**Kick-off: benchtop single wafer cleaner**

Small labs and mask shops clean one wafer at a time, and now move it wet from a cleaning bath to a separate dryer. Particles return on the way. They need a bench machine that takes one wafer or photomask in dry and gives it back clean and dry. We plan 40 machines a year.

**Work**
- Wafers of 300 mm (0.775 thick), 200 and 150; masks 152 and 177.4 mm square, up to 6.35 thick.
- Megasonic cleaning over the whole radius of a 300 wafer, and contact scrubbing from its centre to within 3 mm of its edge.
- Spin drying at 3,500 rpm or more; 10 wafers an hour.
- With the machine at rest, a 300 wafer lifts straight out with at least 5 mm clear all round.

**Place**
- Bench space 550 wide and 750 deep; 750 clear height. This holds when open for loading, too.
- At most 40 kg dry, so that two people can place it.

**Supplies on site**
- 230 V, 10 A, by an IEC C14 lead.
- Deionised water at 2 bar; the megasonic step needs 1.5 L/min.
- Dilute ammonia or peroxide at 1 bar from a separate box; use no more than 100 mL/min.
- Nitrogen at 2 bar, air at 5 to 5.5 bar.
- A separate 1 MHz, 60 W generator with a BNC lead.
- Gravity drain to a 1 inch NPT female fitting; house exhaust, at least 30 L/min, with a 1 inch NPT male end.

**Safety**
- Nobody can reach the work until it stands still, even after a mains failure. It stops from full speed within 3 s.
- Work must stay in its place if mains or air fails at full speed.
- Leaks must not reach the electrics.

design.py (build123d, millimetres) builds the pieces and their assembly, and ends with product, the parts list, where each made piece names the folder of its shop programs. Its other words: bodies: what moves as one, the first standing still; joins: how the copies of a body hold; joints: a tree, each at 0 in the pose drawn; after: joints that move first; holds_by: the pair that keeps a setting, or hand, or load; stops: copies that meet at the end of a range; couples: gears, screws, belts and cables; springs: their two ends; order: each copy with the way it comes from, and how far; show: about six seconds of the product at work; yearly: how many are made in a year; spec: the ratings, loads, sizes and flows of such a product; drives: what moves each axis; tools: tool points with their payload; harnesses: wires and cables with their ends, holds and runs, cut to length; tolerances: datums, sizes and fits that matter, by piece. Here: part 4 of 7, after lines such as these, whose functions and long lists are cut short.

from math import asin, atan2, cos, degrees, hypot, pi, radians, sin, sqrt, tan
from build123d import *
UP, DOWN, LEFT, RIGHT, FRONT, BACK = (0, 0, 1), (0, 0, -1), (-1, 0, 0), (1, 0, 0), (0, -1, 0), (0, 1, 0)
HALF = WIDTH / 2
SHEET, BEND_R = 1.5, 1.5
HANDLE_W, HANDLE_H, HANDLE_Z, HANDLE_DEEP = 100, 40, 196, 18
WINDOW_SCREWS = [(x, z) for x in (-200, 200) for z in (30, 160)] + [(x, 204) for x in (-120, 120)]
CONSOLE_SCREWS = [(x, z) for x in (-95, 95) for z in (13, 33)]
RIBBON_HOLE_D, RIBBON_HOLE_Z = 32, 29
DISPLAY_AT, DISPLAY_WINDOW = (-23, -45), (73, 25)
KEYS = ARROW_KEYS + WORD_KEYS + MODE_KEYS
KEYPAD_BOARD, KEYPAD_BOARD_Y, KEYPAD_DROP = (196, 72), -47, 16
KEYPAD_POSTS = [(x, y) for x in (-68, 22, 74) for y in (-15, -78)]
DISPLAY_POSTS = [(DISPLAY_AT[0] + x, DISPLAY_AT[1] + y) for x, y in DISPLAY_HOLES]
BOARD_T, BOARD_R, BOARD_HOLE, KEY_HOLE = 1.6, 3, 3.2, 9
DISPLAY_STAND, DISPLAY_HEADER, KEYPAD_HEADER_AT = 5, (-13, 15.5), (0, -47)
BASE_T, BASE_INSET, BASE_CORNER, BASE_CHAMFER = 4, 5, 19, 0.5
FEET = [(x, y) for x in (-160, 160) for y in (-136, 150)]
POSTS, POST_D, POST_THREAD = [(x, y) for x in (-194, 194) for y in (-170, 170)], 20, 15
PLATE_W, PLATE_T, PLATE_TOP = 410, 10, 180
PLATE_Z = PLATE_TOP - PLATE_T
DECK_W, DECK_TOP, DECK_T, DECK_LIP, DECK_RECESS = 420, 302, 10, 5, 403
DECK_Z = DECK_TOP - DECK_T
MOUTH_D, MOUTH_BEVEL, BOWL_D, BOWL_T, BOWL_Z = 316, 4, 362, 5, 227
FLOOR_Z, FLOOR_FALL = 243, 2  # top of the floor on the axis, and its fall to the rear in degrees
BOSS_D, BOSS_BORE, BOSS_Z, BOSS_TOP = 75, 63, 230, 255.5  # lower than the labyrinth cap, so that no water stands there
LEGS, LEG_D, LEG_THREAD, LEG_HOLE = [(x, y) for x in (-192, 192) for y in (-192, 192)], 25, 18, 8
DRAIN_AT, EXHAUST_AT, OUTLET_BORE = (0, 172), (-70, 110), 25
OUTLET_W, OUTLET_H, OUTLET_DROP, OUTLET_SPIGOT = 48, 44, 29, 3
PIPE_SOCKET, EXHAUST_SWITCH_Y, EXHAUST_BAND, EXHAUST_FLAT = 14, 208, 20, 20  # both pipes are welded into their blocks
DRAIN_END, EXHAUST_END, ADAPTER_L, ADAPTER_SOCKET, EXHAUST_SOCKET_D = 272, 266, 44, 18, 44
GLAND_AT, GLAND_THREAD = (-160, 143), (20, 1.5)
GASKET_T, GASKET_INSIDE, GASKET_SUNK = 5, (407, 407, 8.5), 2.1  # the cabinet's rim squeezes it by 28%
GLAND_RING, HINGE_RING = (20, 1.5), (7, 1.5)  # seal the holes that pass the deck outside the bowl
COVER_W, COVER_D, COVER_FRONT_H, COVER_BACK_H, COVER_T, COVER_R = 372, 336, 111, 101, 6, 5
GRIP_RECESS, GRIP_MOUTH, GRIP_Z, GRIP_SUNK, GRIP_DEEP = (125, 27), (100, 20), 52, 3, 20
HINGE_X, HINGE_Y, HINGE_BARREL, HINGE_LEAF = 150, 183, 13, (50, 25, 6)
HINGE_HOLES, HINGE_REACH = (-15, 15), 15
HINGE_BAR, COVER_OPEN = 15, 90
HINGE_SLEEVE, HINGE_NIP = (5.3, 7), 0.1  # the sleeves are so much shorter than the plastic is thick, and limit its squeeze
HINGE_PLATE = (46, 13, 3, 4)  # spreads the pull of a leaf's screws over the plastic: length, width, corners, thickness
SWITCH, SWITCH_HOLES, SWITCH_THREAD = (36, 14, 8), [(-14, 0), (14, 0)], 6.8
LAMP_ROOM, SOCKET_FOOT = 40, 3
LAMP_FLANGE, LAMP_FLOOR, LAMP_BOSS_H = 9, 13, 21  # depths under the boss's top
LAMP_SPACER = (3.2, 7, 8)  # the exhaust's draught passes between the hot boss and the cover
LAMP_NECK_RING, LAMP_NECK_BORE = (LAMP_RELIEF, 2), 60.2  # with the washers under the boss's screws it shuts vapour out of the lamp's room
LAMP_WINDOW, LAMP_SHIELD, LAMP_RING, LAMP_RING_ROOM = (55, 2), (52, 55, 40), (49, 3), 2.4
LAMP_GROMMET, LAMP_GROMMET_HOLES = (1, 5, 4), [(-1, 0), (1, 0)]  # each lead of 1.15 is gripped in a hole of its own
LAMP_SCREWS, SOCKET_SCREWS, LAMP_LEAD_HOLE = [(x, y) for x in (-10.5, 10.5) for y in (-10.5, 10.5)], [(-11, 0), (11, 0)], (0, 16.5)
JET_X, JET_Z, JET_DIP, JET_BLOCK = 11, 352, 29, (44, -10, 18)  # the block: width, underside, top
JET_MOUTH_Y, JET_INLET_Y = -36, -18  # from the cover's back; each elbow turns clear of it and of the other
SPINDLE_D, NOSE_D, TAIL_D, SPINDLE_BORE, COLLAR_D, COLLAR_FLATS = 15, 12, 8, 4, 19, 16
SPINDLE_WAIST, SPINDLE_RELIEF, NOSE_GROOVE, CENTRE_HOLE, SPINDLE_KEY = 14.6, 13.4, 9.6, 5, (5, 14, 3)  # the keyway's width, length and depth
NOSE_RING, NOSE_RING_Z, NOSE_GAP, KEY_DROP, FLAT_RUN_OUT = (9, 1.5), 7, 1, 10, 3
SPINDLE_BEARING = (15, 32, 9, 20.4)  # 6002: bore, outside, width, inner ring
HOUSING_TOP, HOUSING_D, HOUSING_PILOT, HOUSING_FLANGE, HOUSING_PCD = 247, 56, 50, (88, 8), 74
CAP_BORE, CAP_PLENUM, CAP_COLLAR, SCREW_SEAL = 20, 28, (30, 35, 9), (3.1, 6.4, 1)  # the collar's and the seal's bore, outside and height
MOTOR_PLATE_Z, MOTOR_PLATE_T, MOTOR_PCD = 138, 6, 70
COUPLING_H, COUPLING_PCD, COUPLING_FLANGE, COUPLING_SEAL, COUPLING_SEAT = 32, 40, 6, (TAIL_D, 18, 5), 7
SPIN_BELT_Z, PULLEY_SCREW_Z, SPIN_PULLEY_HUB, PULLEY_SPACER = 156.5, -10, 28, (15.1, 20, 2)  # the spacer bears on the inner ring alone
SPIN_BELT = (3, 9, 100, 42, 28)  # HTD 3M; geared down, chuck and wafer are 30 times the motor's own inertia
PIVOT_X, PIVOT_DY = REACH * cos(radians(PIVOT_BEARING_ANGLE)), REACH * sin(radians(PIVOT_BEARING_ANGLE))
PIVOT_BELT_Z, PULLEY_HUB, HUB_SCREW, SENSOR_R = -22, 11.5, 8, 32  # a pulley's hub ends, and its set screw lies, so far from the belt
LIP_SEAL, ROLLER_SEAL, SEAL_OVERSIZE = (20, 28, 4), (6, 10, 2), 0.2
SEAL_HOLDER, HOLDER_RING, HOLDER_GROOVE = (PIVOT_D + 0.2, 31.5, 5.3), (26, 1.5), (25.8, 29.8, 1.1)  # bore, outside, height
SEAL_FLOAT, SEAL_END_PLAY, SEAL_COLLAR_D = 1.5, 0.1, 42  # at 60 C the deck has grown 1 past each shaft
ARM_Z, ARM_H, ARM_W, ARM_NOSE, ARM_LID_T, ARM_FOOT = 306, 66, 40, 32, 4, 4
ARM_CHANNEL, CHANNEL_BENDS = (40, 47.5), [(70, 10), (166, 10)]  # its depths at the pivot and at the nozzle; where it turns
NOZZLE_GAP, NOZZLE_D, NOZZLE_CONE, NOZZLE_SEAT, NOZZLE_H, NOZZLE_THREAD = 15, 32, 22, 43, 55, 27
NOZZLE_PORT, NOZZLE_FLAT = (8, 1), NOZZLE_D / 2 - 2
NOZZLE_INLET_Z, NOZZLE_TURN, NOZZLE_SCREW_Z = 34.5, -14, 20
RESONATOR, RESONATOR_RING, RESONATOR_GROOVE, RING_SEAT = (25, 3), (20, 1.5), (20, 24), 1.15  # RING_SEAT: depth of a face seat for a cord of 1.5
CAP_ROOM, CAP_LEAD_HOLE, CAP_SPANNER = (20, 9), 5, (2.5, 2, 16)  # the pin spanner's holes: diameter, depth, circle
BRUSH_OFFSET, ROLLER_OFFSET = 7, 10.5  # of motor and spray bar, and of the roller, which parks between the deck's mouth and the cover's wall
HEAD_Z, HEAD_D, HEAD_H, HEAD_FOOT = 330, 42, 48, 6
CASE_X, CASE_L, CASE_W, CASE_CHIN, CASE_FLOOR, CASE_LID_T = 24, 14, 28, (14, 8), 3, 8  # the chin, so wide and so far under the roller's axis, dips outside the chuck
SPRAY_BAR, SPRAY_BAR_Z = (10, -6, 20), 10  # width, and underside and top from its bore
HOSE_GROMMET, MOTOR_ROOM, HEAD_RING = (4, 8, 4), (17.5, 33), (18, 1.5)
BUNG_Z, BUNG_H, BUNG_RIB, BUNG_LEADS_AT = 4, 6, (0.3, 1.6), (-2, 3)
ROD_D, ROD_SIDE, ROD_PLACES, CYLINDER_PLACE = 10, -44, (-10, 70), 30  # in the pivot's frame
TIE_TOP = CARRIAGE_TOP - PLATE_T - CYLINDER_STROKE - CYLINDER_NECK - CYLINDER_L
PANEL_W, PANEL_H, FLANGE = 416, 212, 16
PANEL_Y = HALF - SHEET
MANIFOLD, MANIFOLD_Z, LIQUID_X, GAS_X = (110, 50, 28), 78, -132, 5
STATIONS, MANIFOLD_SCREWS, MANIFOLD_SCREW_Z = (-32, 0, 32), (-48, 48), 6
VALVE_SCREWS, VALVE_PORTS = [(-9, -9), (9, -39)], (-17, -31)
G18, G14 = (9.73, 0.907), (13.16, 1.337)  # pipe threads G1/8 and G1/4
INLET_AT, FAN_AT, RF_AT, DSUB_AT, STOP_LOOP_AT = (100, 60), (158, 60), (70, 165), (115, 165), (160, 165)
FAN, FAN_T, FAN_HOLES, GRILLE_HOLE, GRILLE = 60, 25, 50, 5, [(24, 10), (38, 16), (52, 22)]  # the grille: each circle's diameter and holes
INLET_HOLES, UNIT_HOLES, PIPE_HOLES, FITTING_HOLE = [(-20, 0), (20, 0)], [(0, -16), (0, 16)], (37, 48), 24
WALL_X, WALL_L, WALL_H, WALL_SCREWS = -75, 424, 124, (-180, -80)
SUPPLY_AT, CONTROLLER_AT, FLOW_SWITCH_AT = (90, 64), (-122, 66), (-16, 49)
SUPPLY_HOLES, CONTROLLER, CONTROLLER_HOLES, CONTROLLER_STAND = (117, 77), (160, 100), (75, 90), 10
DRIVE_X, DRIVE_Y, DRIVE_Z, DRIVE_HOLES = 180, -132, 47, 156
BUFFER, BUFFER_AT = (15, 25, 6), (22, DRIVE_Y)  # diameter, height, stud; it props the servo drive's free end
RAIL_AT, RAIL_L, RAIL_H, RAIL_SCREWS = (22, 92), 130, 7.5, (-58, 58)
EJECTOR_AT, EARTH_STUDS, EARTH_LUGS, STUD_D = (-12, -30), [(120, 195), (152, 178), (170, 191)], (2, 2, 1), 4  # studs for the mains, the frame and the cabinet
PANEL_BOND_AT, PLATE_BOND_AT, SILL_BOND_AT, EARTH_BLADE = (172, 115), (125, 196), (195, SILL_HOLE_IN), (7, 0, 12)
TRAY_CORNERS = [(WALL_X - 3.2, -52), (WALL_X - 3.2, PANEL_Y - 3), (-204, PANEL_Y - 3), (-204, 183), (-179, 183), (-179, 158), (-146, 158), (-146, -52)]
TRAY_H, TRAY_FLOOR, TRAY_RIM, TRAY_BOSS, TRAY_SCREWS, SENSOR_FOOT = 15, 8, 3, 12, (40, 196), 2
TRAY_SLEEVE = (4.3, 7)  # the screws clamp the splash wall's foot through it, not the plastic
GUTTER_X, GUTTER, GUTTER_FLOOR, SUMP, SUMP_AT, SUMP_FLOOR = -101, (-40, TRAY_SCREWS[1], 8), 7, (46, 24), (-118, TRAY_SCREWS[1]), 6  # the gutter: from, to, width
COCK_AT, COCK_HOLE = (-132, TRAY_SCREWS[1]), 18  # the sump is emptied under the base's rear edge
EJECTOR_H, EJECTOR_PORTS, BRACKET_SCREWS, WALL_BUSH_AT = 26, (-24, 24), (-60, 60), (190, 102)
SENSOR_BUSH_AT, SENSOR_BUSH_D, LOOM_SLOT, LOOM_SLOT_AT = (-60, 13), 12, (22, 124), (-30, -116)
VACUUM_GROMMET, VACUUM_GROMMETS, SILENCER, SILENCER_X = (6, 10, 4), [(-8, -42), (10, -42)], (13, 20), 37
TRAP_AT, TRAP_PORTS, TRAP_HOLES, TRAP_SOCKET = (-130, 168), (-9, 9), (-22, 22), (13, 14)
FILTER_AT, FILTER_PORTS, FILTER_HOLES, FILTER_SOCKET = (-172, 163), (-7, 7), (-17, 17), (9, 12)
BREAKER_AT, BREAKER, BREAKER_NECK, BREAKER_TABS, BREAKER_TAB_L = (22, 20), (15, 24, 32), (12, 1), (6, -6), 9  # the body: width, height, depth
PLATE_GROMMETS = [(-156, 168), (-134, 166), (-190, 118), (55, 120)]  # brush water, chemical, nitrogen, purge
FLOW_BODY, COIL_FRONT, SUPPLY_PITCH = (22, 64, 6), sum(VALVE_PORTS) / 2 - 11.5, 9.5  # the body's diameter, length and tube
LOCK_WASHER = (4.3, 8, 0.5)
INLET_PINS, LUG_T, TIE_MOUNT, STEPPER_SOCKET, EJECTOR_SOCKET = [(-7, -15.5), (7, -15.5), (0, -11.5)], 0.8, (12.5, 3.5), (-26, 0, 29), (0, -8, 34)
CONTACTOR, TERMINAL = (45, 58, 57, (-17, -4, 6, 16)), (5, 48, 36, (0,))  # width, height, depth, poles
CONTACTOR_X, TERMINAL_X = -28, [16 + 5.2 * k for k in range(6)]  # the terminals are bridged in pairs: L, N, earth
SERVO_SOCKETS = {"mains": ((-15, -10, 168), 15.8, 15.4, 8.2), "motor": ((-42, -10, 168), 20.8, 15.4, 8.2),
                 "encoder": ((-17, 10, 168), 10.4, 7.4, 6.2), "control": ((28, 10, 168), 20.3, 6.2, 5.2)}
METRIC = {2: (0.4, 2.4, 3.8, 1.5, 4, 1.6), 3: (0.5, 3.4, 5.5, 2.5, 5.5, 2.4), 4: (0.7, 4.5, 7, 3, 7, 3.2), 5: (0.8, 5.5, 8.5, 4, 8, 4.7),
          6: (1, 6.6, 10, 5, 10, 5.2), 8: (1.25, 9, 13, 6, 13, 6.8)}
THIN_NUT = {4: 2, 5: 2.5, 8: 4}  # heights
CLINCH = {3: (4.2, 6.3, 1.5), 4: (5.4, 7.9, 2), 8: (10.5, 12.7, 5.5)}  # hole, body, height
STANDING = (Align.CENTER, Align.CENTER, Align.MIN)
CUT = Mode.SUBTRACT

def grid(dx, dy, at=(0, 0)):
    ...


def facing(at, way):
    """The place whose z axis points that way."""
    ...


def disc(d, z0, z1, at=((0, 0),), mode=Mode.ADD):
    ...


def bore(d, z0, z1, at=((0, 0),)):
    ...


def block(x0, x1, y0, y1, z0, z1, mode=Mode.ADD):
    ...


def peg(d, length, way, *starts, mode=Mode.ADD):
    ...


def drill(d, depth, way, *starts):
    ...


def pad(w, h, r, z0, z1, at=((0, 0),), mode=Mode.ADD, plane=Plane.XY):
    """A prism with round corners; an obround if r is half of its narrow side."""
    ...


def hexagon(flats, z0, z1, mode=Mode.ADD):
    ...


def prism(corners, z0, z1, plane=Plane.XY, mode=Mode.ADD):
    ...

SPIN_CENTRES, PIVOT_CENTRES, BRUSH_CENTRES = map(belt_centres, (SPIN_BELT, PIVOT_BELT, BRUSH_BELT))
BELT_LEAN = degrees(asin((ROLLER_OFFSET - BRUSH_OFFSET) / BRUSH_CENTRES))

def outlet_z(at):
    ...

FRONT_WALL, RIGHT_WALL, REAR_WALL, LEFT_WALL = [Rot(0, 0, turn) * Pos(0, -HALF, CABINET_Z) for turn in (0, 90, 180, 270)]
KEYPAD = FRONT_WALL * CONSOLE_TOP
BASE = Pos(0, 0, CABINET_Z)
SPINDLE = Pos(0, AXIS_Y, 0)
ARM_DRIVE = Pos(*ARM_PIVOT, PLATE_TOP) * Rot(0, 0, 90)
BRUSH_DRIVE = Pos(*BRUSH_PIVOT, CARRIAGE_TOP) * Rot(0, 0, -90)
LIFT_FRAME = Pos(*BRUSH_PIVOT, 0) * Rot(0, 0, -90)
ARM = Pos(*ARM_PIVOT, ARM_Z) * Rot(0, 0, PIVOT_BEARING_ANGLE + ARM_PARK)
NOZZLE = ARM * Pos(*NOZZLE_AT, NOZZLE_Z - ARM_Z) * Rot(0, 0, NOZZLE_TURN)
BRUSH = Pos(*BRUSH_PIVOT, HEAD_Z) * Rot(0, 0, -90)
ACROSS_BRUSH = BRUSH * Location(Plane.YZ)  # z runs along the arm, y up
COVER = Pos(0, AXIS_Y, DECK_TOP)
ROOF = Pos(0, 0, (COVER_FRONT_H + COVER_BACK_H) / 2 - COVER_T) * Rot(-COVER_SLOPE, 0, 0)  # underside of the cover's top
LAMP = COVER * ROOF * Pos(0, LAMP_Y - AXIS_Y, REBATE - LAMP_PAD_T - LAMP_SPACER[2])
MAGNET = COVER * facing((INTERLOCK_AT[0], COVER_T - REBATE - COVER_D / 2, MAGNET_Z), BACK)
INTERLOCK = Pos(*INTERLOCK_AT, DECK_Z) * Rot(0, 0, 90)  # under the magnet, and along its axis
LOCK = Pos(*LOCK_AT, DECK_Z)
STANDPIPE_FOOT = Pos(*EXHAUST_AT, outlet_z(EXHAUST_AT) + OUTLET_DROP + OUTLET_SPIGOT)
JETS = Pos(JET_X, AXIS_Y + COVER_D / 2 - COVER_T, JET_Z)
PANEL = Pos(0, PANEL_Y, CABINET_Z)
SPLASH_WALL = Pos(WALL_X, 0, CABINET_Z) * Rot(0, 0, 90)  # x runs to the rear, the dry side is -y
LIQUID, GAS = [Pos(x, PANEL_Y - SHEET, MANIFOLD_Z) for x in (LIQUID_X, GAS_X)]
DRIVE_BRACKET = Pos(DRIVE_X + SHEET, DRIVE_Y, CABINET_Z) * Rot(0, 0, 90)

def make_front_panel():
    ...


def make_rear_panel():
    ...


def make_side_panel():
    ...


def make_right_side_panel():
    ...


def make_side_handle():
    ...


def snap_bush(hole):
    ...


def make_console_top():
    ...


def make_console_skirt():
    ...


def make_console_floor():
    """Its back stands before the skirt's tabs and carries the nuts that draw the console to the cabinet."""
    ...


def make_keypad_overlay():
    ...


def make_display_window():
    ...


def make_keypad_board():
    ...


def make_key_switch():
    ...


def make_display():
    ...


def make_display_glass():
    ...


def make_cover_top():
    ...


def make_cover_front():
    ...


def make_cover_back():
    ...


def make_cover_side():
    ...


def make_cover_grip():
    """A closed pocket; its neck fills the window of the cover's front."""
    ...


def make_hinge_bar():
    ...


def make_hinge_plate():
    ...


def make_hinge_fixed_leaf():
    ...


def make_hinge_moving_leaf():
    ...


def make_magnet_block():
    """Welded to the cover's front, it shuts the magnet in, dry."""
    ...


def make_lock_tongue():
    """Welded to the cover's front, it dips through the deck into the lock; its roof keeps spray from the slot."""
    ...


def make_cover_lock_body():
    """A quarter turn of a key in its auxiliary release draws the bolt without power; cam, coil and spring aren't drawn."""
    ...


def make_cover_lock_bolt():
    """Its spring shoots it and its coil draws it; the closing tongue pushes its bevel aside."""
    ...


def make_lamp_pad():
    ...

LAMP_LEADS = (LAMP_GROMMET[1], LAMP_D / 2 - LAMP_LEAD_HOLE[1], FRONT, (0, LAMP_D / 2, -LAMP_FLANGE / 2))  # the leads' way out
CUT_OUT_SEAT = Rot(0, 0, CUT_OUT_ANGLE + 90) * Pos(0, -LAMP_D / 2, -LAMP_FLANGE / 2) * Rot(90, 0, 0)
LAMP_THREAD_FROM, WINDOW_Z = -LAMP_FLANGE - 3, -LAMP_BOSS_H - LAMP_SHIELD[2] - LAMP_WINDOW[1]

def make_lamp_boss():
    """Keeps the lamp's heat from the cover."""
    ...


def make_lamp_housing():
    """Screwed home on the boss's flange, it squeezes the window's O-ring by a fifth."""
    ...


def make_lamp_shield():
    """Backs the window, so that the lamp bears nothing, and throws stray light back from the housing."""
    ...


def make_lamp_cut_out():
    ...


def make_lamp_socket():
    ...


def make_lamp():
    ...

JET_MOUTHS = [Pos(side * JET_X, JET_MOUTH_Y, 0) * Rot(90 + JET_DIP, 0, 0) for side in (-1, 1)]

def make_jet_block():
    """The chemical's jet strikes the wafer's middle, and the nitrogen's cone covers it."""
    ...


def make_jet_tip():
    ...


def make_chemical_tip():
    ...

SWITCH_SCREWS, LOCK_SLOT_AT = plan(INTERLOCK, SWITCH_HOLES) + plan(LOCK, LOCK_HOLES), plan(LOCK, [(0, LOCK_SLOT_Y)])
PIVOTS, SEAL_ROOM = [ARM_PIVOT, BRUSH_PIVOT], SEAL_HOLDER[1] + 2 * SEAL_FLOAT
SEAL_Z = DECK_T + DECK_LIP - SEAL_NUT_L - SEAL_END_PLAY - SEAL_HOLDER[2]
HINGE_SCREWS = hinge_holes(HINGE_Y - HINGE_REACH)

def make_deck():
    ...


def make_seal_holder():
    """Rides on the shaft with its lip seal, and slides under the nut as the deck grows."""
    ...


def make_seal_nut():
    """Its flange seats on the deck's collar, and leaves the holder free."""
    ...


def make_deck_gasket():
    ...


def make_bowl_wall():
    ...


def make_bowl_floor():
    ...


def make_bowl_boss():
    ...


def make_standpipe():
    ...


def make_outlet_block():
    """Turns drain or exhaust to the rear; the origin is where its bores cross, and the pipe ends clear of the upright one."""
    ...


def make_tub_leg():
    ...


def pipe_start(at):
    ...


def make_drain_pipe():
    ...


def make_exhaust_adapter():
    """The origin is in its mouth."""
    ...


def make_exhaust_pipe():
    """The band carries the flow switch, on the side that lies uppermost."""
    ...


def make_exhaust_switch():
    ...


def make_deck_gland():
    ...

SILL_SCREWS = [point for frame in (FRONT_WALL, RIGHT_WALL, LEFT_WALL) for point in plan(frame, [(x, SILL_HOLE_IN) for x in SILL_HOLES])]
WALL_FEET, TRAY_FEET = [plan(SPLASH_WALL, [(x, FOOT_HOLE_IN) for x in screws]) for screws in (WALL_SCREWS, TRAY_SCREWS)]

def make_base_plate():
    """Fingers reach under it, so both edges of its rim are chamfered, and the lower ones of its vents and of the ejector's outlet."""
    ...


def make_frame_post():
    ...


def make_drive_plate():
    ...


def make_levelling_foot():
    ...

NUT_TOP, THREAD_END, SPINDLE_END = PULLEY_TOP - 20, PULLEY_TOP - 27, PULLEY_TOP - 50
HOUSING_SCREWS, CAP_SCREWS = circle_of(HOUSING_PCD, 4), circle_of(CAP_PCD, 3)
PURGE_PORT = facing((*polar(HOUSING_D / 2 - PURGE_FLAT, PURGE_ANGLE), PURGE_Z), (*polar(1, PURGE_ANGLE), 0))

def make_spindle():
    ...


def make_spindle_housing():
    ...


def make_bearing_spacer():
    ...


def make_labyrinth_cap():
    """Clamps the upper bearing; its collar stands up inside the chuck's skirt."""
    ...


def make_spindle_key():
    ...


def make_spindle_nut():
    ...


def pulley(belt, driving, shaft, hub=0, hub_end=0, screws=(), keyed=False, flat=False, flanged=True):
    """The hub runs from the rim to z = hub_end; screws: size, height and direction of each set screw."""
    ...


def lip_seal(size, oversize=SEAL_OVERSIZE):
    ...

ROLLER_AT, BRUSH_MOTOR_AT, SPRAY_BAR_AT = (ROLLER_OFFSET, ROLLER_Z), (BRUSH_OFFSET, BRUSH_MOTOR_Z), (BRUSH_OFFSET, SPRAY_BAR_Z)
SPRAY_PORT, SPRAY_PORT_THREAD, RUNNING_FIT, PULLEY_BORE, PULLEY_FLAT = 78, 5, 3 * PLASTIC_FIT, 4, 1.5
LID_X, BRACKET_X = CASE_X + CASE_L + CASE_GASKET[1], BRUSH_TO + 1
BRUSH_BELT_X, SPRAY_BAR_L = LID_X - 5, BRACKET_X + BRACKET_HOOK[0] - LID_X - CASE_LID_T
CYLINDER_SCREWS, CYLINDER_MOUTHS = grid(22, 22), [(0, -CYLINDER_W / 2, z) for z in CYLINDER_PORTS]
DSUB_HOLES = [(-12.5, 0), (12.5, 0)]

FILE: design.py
def make_drip_tray():
    """Lies under every liquid fitting in the cabinet; a gutter leads to the leak sensor's sump and its cock."""
    start, finish, wide = GUTTER
    with BuildPart() as tray:
        with BuildSketch() as outline:
            Polygon(*TRAY_CORNERS, align=None)
            fillet(outline.vertices(), 8)
        extrude(amount=TRAY_H)
        with BuildSketch(Plane.XY.offset(TRAY_FLOOR)) as pan:
            add(offset(outline.sketch, -TRAY_RIM, mode=Mode.PRIVATE))
            for x, y in TRAY_FEET:
                SlotCenterPoint((WALL_X, y), (x, y), TRAY_BOSS, mode=CUT)
            fillet([pan.vertices().sort_by_distance((WALL_X, y + side * TRAY_BOSS / 2))[0] for _, y in TRAY_FEET for side in (-1, 1)], 3.5)
        extrude(amount=TRAY_H, mode=CUT)
        pad(wide, finish - start + wide, wide / 2, GUTTER_FLOOR, TRAY_FLOOR, [(GUTTER_X, (start + finish) / 2)], CUT)
        pad(*SUMP, 4.5, SUMP_FLOOR, TRAY_FLOOR, [SUMP_AT], CUT)
        block(WALL_X - FLANGE - 0.5, WALL_X, -HALF, HALF, 0, SHEET, CUT)  # laps the splash wall's foot
        block(-HALF, WALL_X, PANEL_Y - FLANGE - 0.5, HALF, 0, SHEET, CUT)  # and the service panel's
        bore(TRAY_SLEEVE[1], 0, TRAY_H, TRAY_FEET)
        bore(G18[0], 0, SUMP_FLOOR, [COCK_AT])
    return tray.part


def make_drain_cock():
    """The thread points to -z, the spout to +x."""
    with BuildPart() as cock:
        disc(G18[0], -6, 0)
        hexagon(14, 0, 9)
        disc(12, 9, 22)
        disc(18, 22, 27)  # knob
        peg(6, 22, RIGHT, (0, 0, 15))
        bore(4.5, -6, 18)
        drill(4, 22, RIGHT, (0, 0, 15))
    return cock.part


def make_leak_sensor():
    with BuildPart() as sensor:
        pad(40, 12, 3, 0, SENSOR_FOOT, [(-15, 0)])
        pad(24, 14, 2, SUMP_FLOOR + 0.3 - TRAY_H, 5, [(-25, 0)])
        bore(METRIC[4][1], 0, SENSOR_FOOT)
    return sensor.part


def make_cover_switch():
    long, wide, thick = SWITCH
    with BuildPart() as switch:
        pad(long, wide, 2, -thick, 0)
        bore(METRIC[3][1], -thick, 0, SWITCH_HOLES)
    return switch.part


def make_power_supply():
    with BuildPart() as supply:
        block(-79.5, 62.5, -48.5, 48.5, 0, 30)
        block(62.5, 79.5, -48.5, 48.5, 0, 6)
        block(66, 79, -34, 34, 6, 19)
        with Locations((73, 0, 19)), GridLocations(1, SUPPLY_PITCH, 1, 7):
            Box(12, 8, 10, mode=CUT)  # terminals
        with Locations((-8.5, 0, 30)), GridLocations(12, 44, 11, 2):
            Box(4, 36, 2, mode=CUT)  # vents
        bore(3, 0, 4, grid(*SUPPLY_HOLES))
    return supply.part


def make_servo_drive():
    with BuildPart() as drive:
        block(-84, 84, -20, 20, 0, 4)
        block(-71.5, 71.5, -20, 20, 4, 168)
        with Locations((0, 0, 27)), GridLocations(1, 5, 1, 7):
            Box(143, 2.8, 42, mode=CUT)  # heat sink
        block(49, 66, -16, 16, 168, 170)  # display
        for mouth, wide, high, deep in SERVO_SOCKETS.values():
            with Locations(mouth):
                Box(wide, high, 2 * deep, mode=CUT)
        bore(5, 0, 4, [(-DRIVE_HOLES / 2, 0), (DRIVE_HOLES / 2, 0)])
    return drive.part


def make_drive_buffer():
    d, high, stud = BUFFER
    with BuildPart() as buffer:
        disc(d, 0, high)
        disc(4, -stud, 0)
    return buffer.part

def make_mounting_rail():
    half = [(12.5, 1), (12.5, RAIL_H), (17.5, RAIL_H), (17.5, RAIL_H - 1), (13.5, RAIL_H - 1), (13.5, 0)]  # EN 60715 TH 35-7.5
    with BuildPart() as rail:
        prism(half + [(-y, z) for y, z in half[::-1]], -RAIL_L / 2, RAIL_L / 2, Plane.YZ)
        bore(METRIC[4][1], 0, 1, [(x, 0) for x in RAIL_SCREWS])
    return rail.part


def rail_device(wide, high, deep, poles):
    """Snaps over the rail, whose face is z = 0."""
    with BuildPart() as device:
        block(-wide / 2, wide / 2, -high / 2, high / 2, -4, 0.7 * deep)
        block(-wide / 2, wide / 2, -0.3 * high, 0.3 * high, 0, deep)
        block(-wide, wide, -17.55, 17.55, -1.05, 0, CUT)
        block(-wide, wide, -16.9, 16.9, -4, 0, CUT)
        for side in (-1, 1):  # each pole has a wire entry and a screw well at both ends
            drill(3.6, 8, (0, -side, 0), *[(x, side * high / 2, deep / 2) for x in poles])
            drill(3.6, 4, DOWN, *[(x, side * (high / 2 - 5), 0.7 * deep) for x in poles])
        if wide < 6:
            drill(2, 8, DOWN, (0, 0, deep))  # takes the bridge
    return device.part


def make_terminal_bridge():
    pitch = TERMINAL_X[1] - TERMINAL_X[0]
    with BuildPart() as bridge:
        block(-2, pitch + 2, -2, 2, 0, 3)
        disc(2.05, -7, 0, [(0, 0), (pitch, 0)])
    return bridge.part


def make_earth_tab():
    x, _, high = EARTH_BLADE
    with BuildPart() as tab:
        disc(8, 0, LUG_T)
        block(0, x, -3.15, 3.15, 0, LUG_T)
        block(x - LUG_T / 2, x + LUG_T / 2, -3.15, 3.15, 0, high)  # blade 6.3 x 0.8
        bore(4.3, 0, LUG_T)
    return tab.part


def make_tie_mount():
    """The bundle lies along x."""
    side, high = TIE_MOUNT
    with BuildPart() as saddle:
        pad(side, side, 1.5, 0, 1)
        block(-3.5, 3.5, -2, 2, 1, high)
        block(-1.6, 1.6, -2, 2, 1, high - 1, CUT)
    return saddle.part


def make_mains_inlet():
    with BuildPart() as inlet:
        pad(31, 51.5, 2, 0, 3)
        pad(50, 14, 7, 0, 3)
        pad(27, 47, 2, -22, 0)
        prism([(-12, -21.5), (12, -21.5), (12, -10), (7, -5.5), (-7, -5.5), (-12, -10)], -14, 3, mode=CUT)
        with Locations(*[(x, y, -16) for x, y in INLET_PINS]):
            Box(2, 4, 32)  # pins and their tabs
        block(-11, 11, -3.5, 4, 3, 4)  # fuse drawer
        prism([(-9, 3), (9, 3), (9, 7), (0, 5), (-9, 4.5)], -21, -9, Plane.XZ)  # rocker
        bore(METRIC[3][1], 0, 3, INLET_HOLES)
    return inlet.part


def make_circuit_breaker():
    """Its neck passes the service panel, and its button is reset from outside."""
    wide, high, deep = BREAKER
    with BuildPart() as breaker:
        pad(wide, high, 1, -deep, 0)
        disc(BREAKER_NECK[0], 0, 10)
        disc(7, 10, 15)  # button
        for y in BREAKER_TABS:
            block(-3.15, 3.15, y - LUG_T / 2, y + LUG_T / 2, -deep - BREAKER_TAB_L, -deep)  # blade 6.3 x 0.8
    return breaker.part


def make_control_socket():
    with BuildPart() as socket:
        pad(31, 12.5, 1.5, -1, 0)
        prism([(-8.2, 4), (8.2, 4), (6.8, -4), (-6.8, -4)], 0, 6)
        pad(17.5, 10.6, 2, -7, -1)
        disc(5.5, -5, -1, DSUB_HOLES)
        bore(3, -5, 0, DSUB_HOLES)
    return socket.part


def round_socket(thread, nose, insulator=0):
    with BuildPart() as socket:
        hexagon(thread + 3, 0, 3)
        disc(nose, 3, 15)
        disc(thread, -10, 0)
        bore(nose - 1.5, 7, 15)
        if insulator:
            bore(insulator, -10, 7)
    return socket.part


def make_fan():
    with BuildPart() as fan:
        pad(FAN, FAN, 4, 0, FAN_T)
        bore(FAN - 3, 0, FAN_T)
        bore(4.3, 0, FAN_T, grid(FAN_HOLES, FAN_HOLES))
        disc(28, 0, FAN_T - 1)
        with PolarLocations(21, 4, 45):
            Box(17, 3, 2.5, align=STANDING)  # struts
        with Locations((0, 0, 14)), PolarLocations(18.5, 7):
            Box(15, 1.2, 17, rotation=(35, 0, 0))  # blades
    return fan.part


# Standard parts
def ring(inside, outside, height):
    with BuildPart() as part:
        disc(outside, 0, height)
        if inside:
            bore(inside, 0, height)
    return part.part


def inner_ring(bearing):
    inside, _, wide, shoulder = bearing
    with BuildPart() as part:
        disc(shoulder, 0, wide)
        disc(shoulder + 0.6, wide / 2 - 1, wide / 2 + 1)  # the row of balls
        bore(inside, 0, wide)
    return part.part


def outer_ring(bearing):
    _, outside, wide, shoulder = bearing
    with BuildPart() as part:
        disc(outside, 0, wide)
        bore(shoulder + 0.04, 0, wide)
        bore(shoulder + 0.62, wide / 2 - 1.01, wide / 2 + 1.01)
    return part.part


def o_ring(inside, cord, hollow_wall=0):
    with BuildPart() as part:
        Torus((inside + cord) / 2, cord / 2)
        if hollow_wall:
            Torus((inside + cord) / 2, cord / 2 - hollow_wall, mode=CUT)
            drill(hollow_wall, cord, BACK, (0, (inside + cord) / 2, 0))  # vent
    return part.part


def threaded_insert(m, outside, long):
    with BuildPart() as insert:
        disc(outside, -long, 0)  # its knurl is drawn plain
        bore(m, -long, 0)
    return insert.part


def sealing_insert(inside, outside, long, holes=((0, 0),)):
    """A rib holds it in its hole, and its head keeps it from going through."""
    squeeze, cord = BUNG_RIB
    with BuildPart() as insert:
        disc(outside, 0, long)
        disc(outside + 2, long, long + 1)
        with Locations((0, 0, long / 2)):
            Torus((outside - cord) / 2 + squeeze, cord / 2)
        bore(inside, 0, long + 1, holes)
    return insert.part


def cap_screw(m, length):
    with BuildPart() as screw:
        disc(METRIC[m][2], 0, m)
        disc(m, -length, 0)
        hexagon(METRIC[m][3], 0.45 * m, m, CUT)
    return screw.part


def hex_screw(m, length):
    with BuildPart() as screw:
        hexagon(METRIC[m][4], 0, {5: 3.5, 6: 4}[m])
        disc(m, -length, 0)
    return screw.part


def button_screw(m, length, vent=0):
    r, high = 0.95 * m, 0.55 * m
    with BuildPart() as screw:
        with BuildSketch(Plane.XZ):
            with BuildLine():
                Polyline((0.39 * m, high), (vent / 2, high), (vent / 2, -length), (m / 2, -length), (m / 2, 0), (r, 0), (r, 0.15 * high))
                RadiusArc((r, 0.15 * high), (0.39 * m, high), -1.1 * m)
            make_face()
        revolve(axis=Axis.Z)
        hexagon({3: 2, 4: 2.5, 5: 3, 6: 4}[m], 0.2 * m, high, CUT)
    return screw.part


def set_screw(m, length):
    with BuildPart() as screw:
        disc(m, -length, 0)
        chamfer(screw.edges().group_by(Axis.Z)[0], 0.12 * m)
        hexagon(m / 2, -0.4 * min(length, 1.5 * m), 0, CUT)
    return screw.part


def nut(m, flats=None, height=None):
    with BuildPart() as part:
        hexagon(flats or METRIC[m][4], 0, height or METRIC[m][5])
        Hole(m / 2)
    return part.part


def clinch_nut(m, knurl=0):
    hole, body, height = CLINCH[m]
    with BuildPart() as part:
        disc(body, 0, height)
        disc(hole + knurl, -0.9, 0)
        bore(m, -1, height)
    return part.part


def fitting(thread, depth, tube):
    """Straight; the thread points to -z, the tube enters from +z."""
    flats, top = max(round(thread + 3), tube + 5), 2 * tube + 7
    with BuildPart() as part:
        disc(thread, -depth, 0)
        hexagon(flats, 0, 5)
        disc(tube + 5 - 0.2, 5, top - 2)
        disc(tube + 3, top - 2, top)
        bore(min(tube - 1.5, thread - 2.5), -depth, top)
        bore(tube, 4, top)
    return part.part


def elbow(thread, depth, tube, restrictor=None):
    """The thread points to -z, the tube enters from +x."""
    rise, reach = tube + 5, 2 * tube + 8
    with BuildPart() as part:
        disc(thread, -depth, 0)
        hexagon(round(thread + 3), 0, 3)
        disc(tube + 3.5, 3, rise + tube / 2 + 2.5)
        peg(tube + 4.5, reach, RIGHT, (0, 0, rise))
        bore(restrictor or min(tube - 1.5, thread - 2.5), -depth, rise + 1)
        drill(tube - 1.6, reach, RIGHT, (0, 0, rise))
        drill(tube, reach, RIGHT, (6, 0, rise))
    return part.part


# Placing
def on(frame, points, z=0, way=UP):
    """Places at points of a frame's plan, with their z axis up or down."""
    return [frame * Pos(x, y, z) * Rot(0 if way == UP else 180, 0, 0) for x, y in points]


def on_wall(frame, points, y=0, way=FRONT):
    """Places at points (x, z) of an upright sheet, with their z axis square to it and y up."""
    return [frame * Pos(x, y, z) * Rot(0, 0, 0 if way == FRONT else 180) * Rot(90, 0, 0) for x, z in points]


def each(piece, *groups):
    return [place * piece for places in groups for place in places]


def both_pivots(*places):
    return [frame * place for frame in (ARM_DRIVE, BRUSH_DRIVE) for place in places]


HERE = Pos()
HINGE_Z = DECK_TOP + HINGE_BARREL / 2
HINGES = [Pos(x, HINGE_Y, HINGE_Z) for x in (-HINGE_X, HINGE_X)]
HINGE_PLATES = [(x, HINGE_Y - HINGE_REACH) for x in (-HINGE_X, HINGE_X)]
STEPPER = Pos(PIVOT_CENTRES, 0, 0)
STEPPER_SCREW_Z = PIVOT_BELT_Z + HUB_SCREW
CYLINDER = LIFT_FRAME * Pos(CYLINDER_PLACE, ROD_SIDE, TIE_TOP)
BRUSH_MOTOR = ACROSS_BRUSH * Pos(*BRUSH_MOTOR_AT, CASE_X)
BRUSH_BELT_FRAME = ACROSS_BRUSH * Pos(*ROLLER_AT, BRUSH_BELT_X) * Rot(0, 0, 90 + BELT_LEAN)
RAIL = BASE * Pos(*RAIL_AT, RAIL_H)
EJECTOR = BASE * Pos(*EJECTOR_AT)
PORTS = [(x, MANIFOLD[2] / 2) for x in STATIONS]
VALVE_PLACES = [frame * Pos(x, 0, MANIFOLD[2]) for frame in (LIQUID, GAS) for x in STATIONS]
EJECTOR_ELBOW, EJECTOR_FITTING = [EJECTOR * Pos(x, 0, EJECTOR_H) * Rot(0, 0, 90) for x in EJECTOR_PORTS]
JET_FITTINGS = [JETS * Pos(side * JET_X, JET_INLET_Y, JET_BLOCK[2]) * Rot(0, 0, turn) for side, turn in ((-1, 180), (1, 222))]
COUPLING_ELBOW = SPINDLE * Pos(0, 0, MOTOR_PLATE_Z - COUPLING_H) * Rot(180, 0, 100)
LIFT_THROTTLE = CYLINDER * Pos(*CYLINDER_MOUTHS[1]) * Rot(90, 0, 0)
PURGE_THROTTLE, PURGE_FITTING = GAS * Pos(STATIONS[2], VALVE_PORTS[0], 0) * Rot(180, 0, 90), SPINDLE * Pos(0, 0, PLATE_TOP) * PURGE_PORT
NOZZLE_FITTING = NOZZLE * facing((-NOZZLE_FLAT, 0, NOZZLE_INLET_Z), LEFT)
LEAD_GROMMET_PLACE = NOZZLE * Pos(0, 0, NOZZLE_SEAT + RESONATOR[1] + CAP_ROOM[1])
LAMP_SOCKET, LAMP_GROMMET_PLACE = LAMP * Pos(0, 0, -LAMP_FLOOR), LAMP * Pos(LAMP_LEADS[3]) * Rot(-90, 0, 0) * Pos(0, 0, -LAMP_GROMMET[2])
SPRAY_FITTING = BRUSH * Pos(LID_X + CASE_LID_T + SPRAY_PORT, BRUSH_OFFSET, SPRAY_BAR_Z + SPRAY_BAR[2]) * Rot(0, 0, 180)
FLOW_SWITCH, = on_wall(SPLASH_WALL, [FLOW_SWITCH_AT], SHEET, BACK)
SUPPLY, = on_wall(SPLASH_WALL, [SUPPLY_AT])
MAINS_INLET, TRAP, FILTER = on_wall(PANEL, [INLET_AT, TRAP_AT, FILTER_AT], 0, BACK)
BREAKER_PLACE, = on_wall(PANEL, [BREAKER_AT], -SHEET, BACK)
EXHAUST_SWITCH = Pos(EXHAUST_AT[0], EXHAUST_SWITCH_Y, outlet_z(EXHAUST_AT) + EXHAUST_FLAT)
HUBS = [ARM * Pos(0, 0, ARM_FOOT), BRUSH * Pos(0, 0, HEAD_FOOT)]
SERVO_DRIVE, = on_wall(DRIVE_BRACKET, [(0, DRIVE_Z)], SHEET, BACK)
BONDS = [on_wall(PANEL, [PANEL_BOND_AT], -SHEET)[0] * Rot(0, 0, -90), *on(HERE, [PLATE_BOND_AT], PLATE_Z, DOWN), RIGHT_WALL * Pos(*SILL_BOND_AT, SHEET) * Rot(0, 0, 180)]
LUG_STACKS = [BASE * Pos(*at, METRIC[4][5] + lugs * LUG_T) for at, lugs in zip(EARTH_STUDS, EARTH_LUGS)]
EARTH_TABS = [place * Pos(0, 0, LOCK_WASHER[2]) for place in BONDS]
LEAK_SENSOR = BASE * Pos(*TRAY_FEET[1], TRAY_H)
GROMMET_PLACES = on(HERE, PLATE_GROMMETS, PLATE_TOP - HOSE_GROMMET[2])
VACUUM_GROMMET_PLACES = on(HERE, VACUUM_GROMMETS, PLATE_TOP - VACUUM_GROMMET[2])


def tie_places(host, frame, face, places):
    """Mounts on a face of the host; each has a point of that face and the way its bundle runs."""
    return {name: (host, frame * Location(Plane(at, x_dir=along, z_dir=face))) for name, (at, along) in places.items()}


TIES = {
    **tie_places("Base plate-1", BASE, UP, {
        "mains": ((12, 152), LEFT), "servo 1": ((56, -2), FRONT), "servo 2": ((18, -52), LEFT),
        "sensors 1": ((-62, -118), BACK), "sensors 2": ((-57, -86), BACK),
        "valves 1": ((-56, -14), BACK), "valves 2": ((-44, 50), BACK), "valves 3": ((-56, 165), BACK),
        "brush 1": ((-8, -92), RIGHT), "brush 2": ((95, -54), RIGHT), "brush 3": ((174, 10), BACK)}),
    **tie_places("Drip tray-1", BASE * Pos(0, 0, TRAY_FLOOR), UP, {"sensors 3": ((-114, -24), BACK), "sensors 4": ((-115, 110), BACK)}),
    **tie_places("Bowl wall-1", SPINDLE * Rot(0, 0, 146), RIGHT, {"bowl": ((BOWL_D / 2 + BOWL_T, 0, BOWL_Z + 13), UP)}),
    **tie_places("Contactor-1", RAIL * Pos(CONTACTOR_X + CONTACTOR[0] / 2, 0), RIGHT, {"neutral": ((0, 0, 49), BACK)}),
    **tie_places("Servo drive-1", SERVO_DRIVE, LEFT, {"motor": ((-71.5, 12, 153), DOWN)}),
    **tie_places("Splash wall-1", SPLASH_WALL, FRONT, {"riser": ((202, 0, 48), UP)}),
    **tie_places("Splash wall-1", SPLASH_WALL, BACK, {"rf 3": ((32, SHEET, 74), LEFT),
                                                      "water": ((62, SHEET, FLOW_SWITCH_AT[1]), LEFT), "feed": ((-92, SHEET, FLOW_SWITCH_AT[1]), LEFT)}),
    **tie_places("Contactor-1", RAIL * Pos(CONTACTOR_X - CONTACTOR[0] / 2, 0), LEFT, {"supply": ((0, 0, 49), BACK), "air": ((0, 0, 16), FRONT)}),
    **tie_places("Servo drive-1", SERVO_DRIVE, BACK, {"encoder": ((-62, 20, 72), (-1, 0, -2))}),
    **tie_places("Service panel-1", PANEL, FRONT, {"panel": ((92, -SHEET, 112), RIGHT)}),
    **tie_places("Gas valve-1", VALVE_PLACES[3], FRONT, {"gas 1": ((0, COIL_FRONT, 28), RIGHT)}),
    **tie_places("Gas valve-3", VALVE_PLACES[5], FRONT, {"gas 2": ((0, COIL_FRONT, 28), RIGHT)}),
    **tie_places("Drive plate-1", Pos(0, 0, PLATE_TOP), UP, {
        "arm 1": ((-66, -164), LEFT), "arm 2": ((-108, -132), (-1, 2, 0)),
        "swing 1": ((8, -146), RIGHT), "swing 2": ((112, -126), (2, 1, 0)), "swing 3": ((PIVOT_X, -45), BACK),
        "cover 1": ((10, -116), RIGHT), "cover 2": ((90, -172), RIGHT), "rear 1": ((10, -80), RIGHT), "rear 2": ((76, 5), BACK), "rear 3": ((76, 150), BACK),
        "rf 1": ((36, 136), FRONT), "rf 2": ((-70, 70), LEFT), "lamp 1": ((-62, -64), LEFT), "lamp 2": ((-86, 50), BACK),
        "lock 1": ((30, -168), RIGHT), "lock 2": ((118, -194), RIGHT), "vacuum 1": ((-68, 22), BACK),
        "exhaust 1": ((-52, -105), BACK), "exhaust 2": ((-50, 38), BACK), "exhaust 3": ((-36, 168), BACK)}),
    **tie_places("Outlet block-2", Pos(*EXHAUST_AT, outlet_z(EXHAUST_AT)), LEFT, {"vacuum 2": ((-OUTLET_W / 2, 15, 5), BACK)}),
    **tie_places("Drive plate-1", Pos(0, 0, PLATE_Z), DOWN, {
        "nitrogen 1": ((-24, 170), (-2, 1, 0)), "nitrogen 2": ((-104, 170), (-3, -2, 0)), "loop": ((22, -108), RIGHT), "lift": ((28, 96), (1, -1, 0))}),
    **tie_places("Stepper case-2", BRUSH_DRIVE * STEPPER, UP, {"stepper": ((0, 0, 34), LEFT)}),
    **tie_places("Arm lid-1", ARM, DOWN, {"arm": ((82, CHANNEL_BENDS[0][1], ARM_H), RIGHT)}),
    **tie_places("Brush head-1", BRUSH, UP, {"water 3": ((-4, -10, HEAD_H), BACK)}),
    **tie_places("Cover back-1", JETS, FRONT, {name: ((-87, 0, 14 * k - 6), RIGHT) for k, name in enumerate(("water 1", "jet 2", "jet 1", "lamp 3"))}),
    **tie_places("Cover back-1", JETS, FRONT, {"water 2": ((36, 0, -14), RIGHT)}),
    **tie_places("Cover top-1", COVER * ROOF, DOWN, {"lamp 4": ((-36, 105), FRONT), "lamp 5": ((-10, -12), FRONT)}),
}
WELDED_TIES = [name for name, (host, _) in TIES.items() if host.startswith(("Cover", "Arm lid", "Brush head", "Bowl", "Outlet", "Drip tray"))]  # polypropylene takes no adhesive
MOUNTS = {"Cover saddle": WELDED_TIES, "Tie mount": [name for name in TIES if name not in WELDED_TIES]}

if __name__ == "__main__":
    assembly = Compound(children=[
        FRONT_WALL * make_front_panel(),  # Front panel-1
        REAR_WALL * make_rear_panel(),  # Rear panel-1
        LEFT_WALL * make_side_panel(),  # Side panel-1
        RIGHT_WALL * make_right_side_panel(),  # Right side panel-1
        *each(make_side_handle(), *[on_wall(side, [(0, HANDLE_Z)]) for side in (LEFT_WALL, RIGHT_WALL)]),  # Side handle
        *each(clinch_nut(4), on(BASE, SILL_SCREWS, SHEET)),  # Cabinet nut
        *each(button_screw(4, 10), on(BASE, SILL_SCREWS, -BASE_T, DOWN)),  # Cabinet screw
        *each(button_screw(4, 8), on_wall(REAR_WALL, WINDOW_SCREWS)),  # Rear screw
        *each(snap_bush(RIBBON_HOLE_D), on_wall(FRONT_WALL, [(0, RIBBON_HOLE_Z)], SHEET, BACK), on_wall(SPLASH_WALL, [WALL_BUSH_AT])),  # Cable bush
        *each(snap_bush(SENSOR_BUSH_D), on_wall(SPLASH_WALL, [SENSOR_BUSH_AT])),  # Sensor bush

        KEYPAD * make_console_top(),  # Console top-1
        FRONT_WALL * make_console_skirt(),  # Console skirt-1
        FRONT_WALL * make_console_floor(),  # Console floor-1
        *each(clinch_nut(4), on_wall(FRONT_WALL, CONSOLE_SCREWS, -2 * SHEET)),  # Console nut
        *each(button_screw(4, 8), on_wall(FRONT_WALL, CONSOLE_SCREWS, SHEET, BACK)),  # Console screw
        KEYPAD * make_keypad_overlay(),  # Keypad overlay-1
        KEYPAD * Pos(*DISPLAY_AT) * make_display_window(),  # Display window-1
        KEYPAD * Pos(0, 0, -KEYPAD_DROP - BOARD_T) * make_keypad_board(),  # Keypad board-1
        *each(make_key_switch(), on(KEYPAD, KEYS, -KEYPAD_DROP)),  # Key switch
        *each(ring(3, CLINCH[3][0], KEYPAD_DROP), on(KEYPAD, KEYPAD_POSTS, 0, DOWN)),  # Keypad standoff
        *each(button_screw(3, 6), on(KEYPAD, KEYPAD_POSTS, -KEYPAD_DROP - BOARD_T, DOWN)),  # Keypad screw
        KEYPAD * Pos(*DISPLAY_AT, DISPLAY_STAND + BOARD_T - KEYPAD_DROP) * make_display(),  # Display-1
        KEYPAD * Pos(*DISPLAY_AT, DISPLAY_STAND + BOARD_T - KEYPAD_DROP) * make_display_glass(),  # Display glass-1
        *each(ring(2.2, 4, DISPLAY_STAND), on(KEYPAD, DISPLAY_POSTS, -KEYPAD_DROP)),  # Display spacer
        *each(cap_screw(2, 12), on(KEYPAD, DISPLAY_POSTS, DISPLAY_STAND + BOARD_T - KEYPAD_DROP)),  # Display screw
        *each(nut(2), on(KEYPAD, DISPLAY_POSTS, -KEYPAD_DROP - BOARD_T, DOWN)),  # Display nut

        COVER * ROOF * make_cover_top(),  # Cover top-1
        COVER * make_cover_front(),  # Cover front-1
        COVER * make_cover_back(),  # Cover back-1
        *each(make_cover_side(), [COVER * Pos(side * (COVER_W - COVER_T) / 2, 0, 0) for side in (-1, 1)]),  # Cover side
        COVER * Pos(0, COVER_T - COVER_D / 2, GRIP_Z) * Rot(90, 0, 0) * make_cover_grip(),  # Cover grip-1
        COVER * Pos(0, COVER_D / 2 - COVER_T, HINGE_BARREL) * make_hinge_bar(),  # Hinge bar-1
        *each(make_hinge_fixed_leaf(), HINGES),  # Hinge fixed leaf
        *each(make_hinge_moving_leaf(), HINGES),  # Hinge moving leaf
        *each(ring(*HINGE_SLEEVE, HINGE_BAR - HINGE_NIP), on(HERE, HINGE_SCREWS, DECK_TOP + HINGE_BARREL)),  # Upper hinge sleeve
        *each(ring(*HINGE_SLEEVE, DECK_T - HINGE_NIP), on(HERE, HINGE_SCREWS, DECK_TOP, DOWN)),  # Lower hinge sleeve
        *each(make_hinge_plate(), on(HERE, HINGE_PLATES, DECK_TOP + HINGE_BARREL + HINGE_BAR), on(HERE, HINGE_PLATES, DECK_Z, DOWN)),  # Hinge plate
        *each(hex_screw(5, 25), on(HERE, HINGE_SCREWS, DECK_TOP + HINGE_BARREL + HINGE_BAR + HINGE_PLATE[3])),  # Upper hinge screw
        *each(hex_screw(5, 20), on(HERE, HINGE_SCREWS, DECK_Z - HINGE_PLATE[3], DOWN)),  # Lower hinge screw
        MAGNET * make_magnet_block(),  # Magnet block-1
        MAGNET * ring(0, 10, 5),  # Cover magnet-1
        INTERLOCK * make_cover_switch(),  # Cover interlock switch-1
        *each(cap_screw(3, 14), on(HERE, SWITCH_SCREWS, DECK_Z - SWITCH[2], DOWN)),  # Interlock screw
        LOCK * make_lock_tongue(),  # Lock tongue-1
        LOCK * make_cover_lock_body(),  # Cover lock body-1
        LOCK * make_cover_lock_bolt(),  # Cover lock bolt-1
        LAMP * Pos(0, 0, LAMP_SPACER[2]) * make_lamp_pad(),  # Lamp pad-1
        *each(ring(*LAMP_SPACER), on(LAMP, LAMP_SCREWS)),  # Lamp spacer
        LAMP * make_lamp_boss(),  # Lamp boss-1
        *each(ring(*SCREW_SEAL), on(LAMP, LAMP_SCREWS, -LAMP_FLOOR, DOWN)),  # Lamp sealing washer
        *each(cap_screw(3, 30), on(LAMP, LAMP_SCREWS, -LAMP_FLOOR - SCREW_SEAL[2], DOWN)),  # Lamp boss screw
        LAMP * Pos(0, 0, (LAMP_THREAD_FROM - LAMP_FLANGE) / 2) * o_ring(*LAMP_NECK_RING),  # Lamp neck O-ring-1
        LAMP * make_lamp_housing(),  # Lamp housing-1
        LAMP_SOCKET * make_lamp_socket(),  # Lamp socket-1
        *each(cap_screw(3, 10), on(LAMP_SOCKET, SOCKET_SCREWS, -SOCKET_FOOT, DOWN)),  # Lamp socket screw
        LAMP_SOCKET * make_lamp(),  # Infrared lamp-1
        LAMP * Pos(0, 0, WINDOW_Z + LAMP_WINDOW[1]) * make_lamp_shield(),  # Lamp shield-1
        LAMP * Pos(0, 0, WINDOW_Z) * ring(0, *LAMP_WINDOW),  # Lamp window-1
        LAMP * Pos(0, 0, WINDOW_Z - LAMP_RING_ROOM / 2) * o_ring(*LAMP_RING),  # Lamp O-ring-1
        LAMP_GROMMET_PLACE * sealing_insert(*LAMP_GROMMET, LAMP_GROMMET_HOLES),  # Lamp grommet-1
        LAMP * CUT_OUT_SEAT * make_lamp_cut_out(),  # Thermal cut-out-1
        JETS * make_jet_block(),  # Jet block-1
        JETS * JET_MOUTHS[0] * make_chemical_tip(),  # Chemical tip-1
        JETS * JET_MOUTHS[1] * make_jet_tip(),  # Jet tip-1
        *each(elbow(5, 4, 4), JET_FITTINGS),  # Jet fitting

        Pos(0, 0, DECK_Z) * make_deck(),  # Deck-1
        Pos(0, 0, DECK_TOP + DECK_LIP - GASKET_SUNK) * make_deck_gasket(),  # Deck gasket-1
        SPINDLE * Pos(0, 0, BOWL_Z) * make_bowl_wall(),  # Bowl wall-1
        SPINDLE * Pos(0, 0, FLOOR_Z) * Rot(-FLOOR_FALL, 0, 0) * make_bowl_floor(),  # Bowl floor-1
        SPINDLE * Pos(0, 0, BOSS_Z) * make_bowl_boss(),  # Bowl boss-1
        STANDPIPE_FOOT * make_standpipe(),  # Standpipe-1
        *each(make_outlet_block(), [Pos(*at, outlet_z(at)) for at in (DRAIN_AT, EXHAUST_AT)]),  # Outlet block
        Pos(DRAIN_AT[0], pipe_start(DRAIN_AT), outlet_z(DRAIN_AT)) * Rot(-90, 0, 0) * make_drain_pipe(),  # Drain pipe-1

        Pos(EXHAUST_AT[0], pipe_start(EXHAUST_AT), outlet_z(EXHAUST_AT)) * Rot(-90, 0, 0) * make_exhaust_pipe(),  # Exhaust pipe-1
        Pos(EXHAUST_AT[0], EXHAUST_END, outlet_z(EXHAUST_AT)) * Rot(-90, 0, 0) * make_exhaust_adapter(),  # Exhaust adapter-1
        EXHAUST_SWITCH * make_exhaust_switch(),  # Exhaust flow switch-1
        *each(make_tub_leg(), on(HERE, LEGS, PLATE_TOP)),  # Tub leg
        *each(ring(6.4, 18, 1.6), on(HERE, LEGS, PLATE_Z, DOWN)),  # Tub washer
        *each(hex_screw(6, 25), on(HERE, LEGS, PLATE_Z - 1.6, DOWN)),  # Tub screw
        Pos(*GLAND_AT, DECK_TOP) * make_deck_gland(),  # Deck gland-1
        Pos(*GLAND_AT, DECK_TOP - RING_SEAT / 2) * o_ring(*GLAND_RING),  # Gland O-ring-1
        *each(o_ring(*HINGE_RING), on(HERE, HINGE_SCREWS, DECK_TOP - RING_SEAT / 2)),  # Hinge O-ring
        *each(lip_seal(LIP_SEAL), on(HERE, PIVOTS, DECK_Z + SEAL_Z)),  # Lip seal
        *each(make_seal_holder(), on(HERE, PIVOTS, DECK_Z + SEAL_Z)),  # Seal holder
        *each(o_ring(*HOLDER_RING), on(HERE, PIVOTS, DECK_Z + SEAL_Z + SEAL_HOLDER[2] + (SEAL_END_PLAY + HOLDER_GROOVE[2]) / 2)),  # Holder O-ring
        *each(make_seal_nut(), on(HERE, PIVOTS, DECK_TOP + DECK_LIP)),  # Seal nut

        BASE * make_base_plate(),  # Base plate-1
        *each(make_levelling_foot(), on(HERE, FEET)),  # Levelling foot
        *each(clinch_nut(8, knurl=0.1), on(BASE, FEET, -BASE_T, DOWN)),  # Foot nut
        *each(nut(8, height=THIN_NUT[8]), on(BASE, FEET, -BASE_T - CLINCH[8][2], DOWN)),  # Foot lock nut
        *each(make_frame_post(), on(BASE, POSTS)),  # Frame post
        *each(cap_screw(6, 16), on(BASE, POSTS, -BASE_T, DOWN)),  # Lower post screw
        *each(cap_screw(6, 20), on(HERE, POSTS, PLATE_TOP)),  # Upper post screw
        Pos(0, 0, PLATE_TOP) * make_drive_plate(),  # Drive plate-1

        SPINDLE * Pos(0, 0, PLATE_TOP) * make_spindle_housing(),  # Spindle housing-1
        *each(cap_screw(5, 16), on(SPINDLE, HOUSING_SCREWS, PLATE_TOP + HOUSING_FLANGE[1])),  # Spindle housing screw
        SPINDLE * Pos(0, 0, HOUSING_TOP) * make_spindle(),  # Spindle-1
        *each(inner_ring(SPINDLE_BEARING), [SPINDLE * Pos(0, 0, z) for z in (HOUSING_TOP - SPINDLE_BEARING[2], PLATE_Z)]),  # Spindle bearing inner
        *each(outer_ring(SPINDLE_BEARING), [SPINDLE * Pos(0, 0, z) for z in (HOUSING_TOP - SPINDLE_BEARING[2], PLATE_Z)]),  # Spindle bearing outer
        SPINDLE * Pos(0, 0, PLATE_Z + SPINDLE_BEARING[2]) * make_bearing_spacer(),  # Bearing spacer-1
        SPINDLE * Pos(0, 0, PLATE_Z + SPINDLE_BEARING[2]) * ring(26.5, 31.6, 2),  # Preload wave washer-1
        SPINDLE * Pos(SPINDLE_D / 2 - SPINDLE_KEY[2], 0, PLATE_Z - KEY_DROP) * make_spindle_key(),  # Spindle key-1
        SPINDLE * Pos(0, 0, PLATE_Z - PULLEY_SPACER[2]) * ring(*PULLEY_SPACER),  # Pulley spacer-1
        SPINDLE * Pos(0, 0, SPIN_BELT_Z) * pulley(SPIN_BELT, False, SPINDLE_D, SPIN_PULLEY_HUB, PLATE_Z - PULLEY_SPACER[2] - SPIN_BELT_Z, keyed=True),  # Spindle pulley-1
        SPINDLE * Pos(0, 0, HOUSING_TOP + NUT_TOP - 5) * make_spindle_nut(),  # Spindle lock nut-1
        SPINDLE * Pos(0, 0, HOUSING_TOP) * make_labyrinth_cap(),  # Labyrinth cap-1
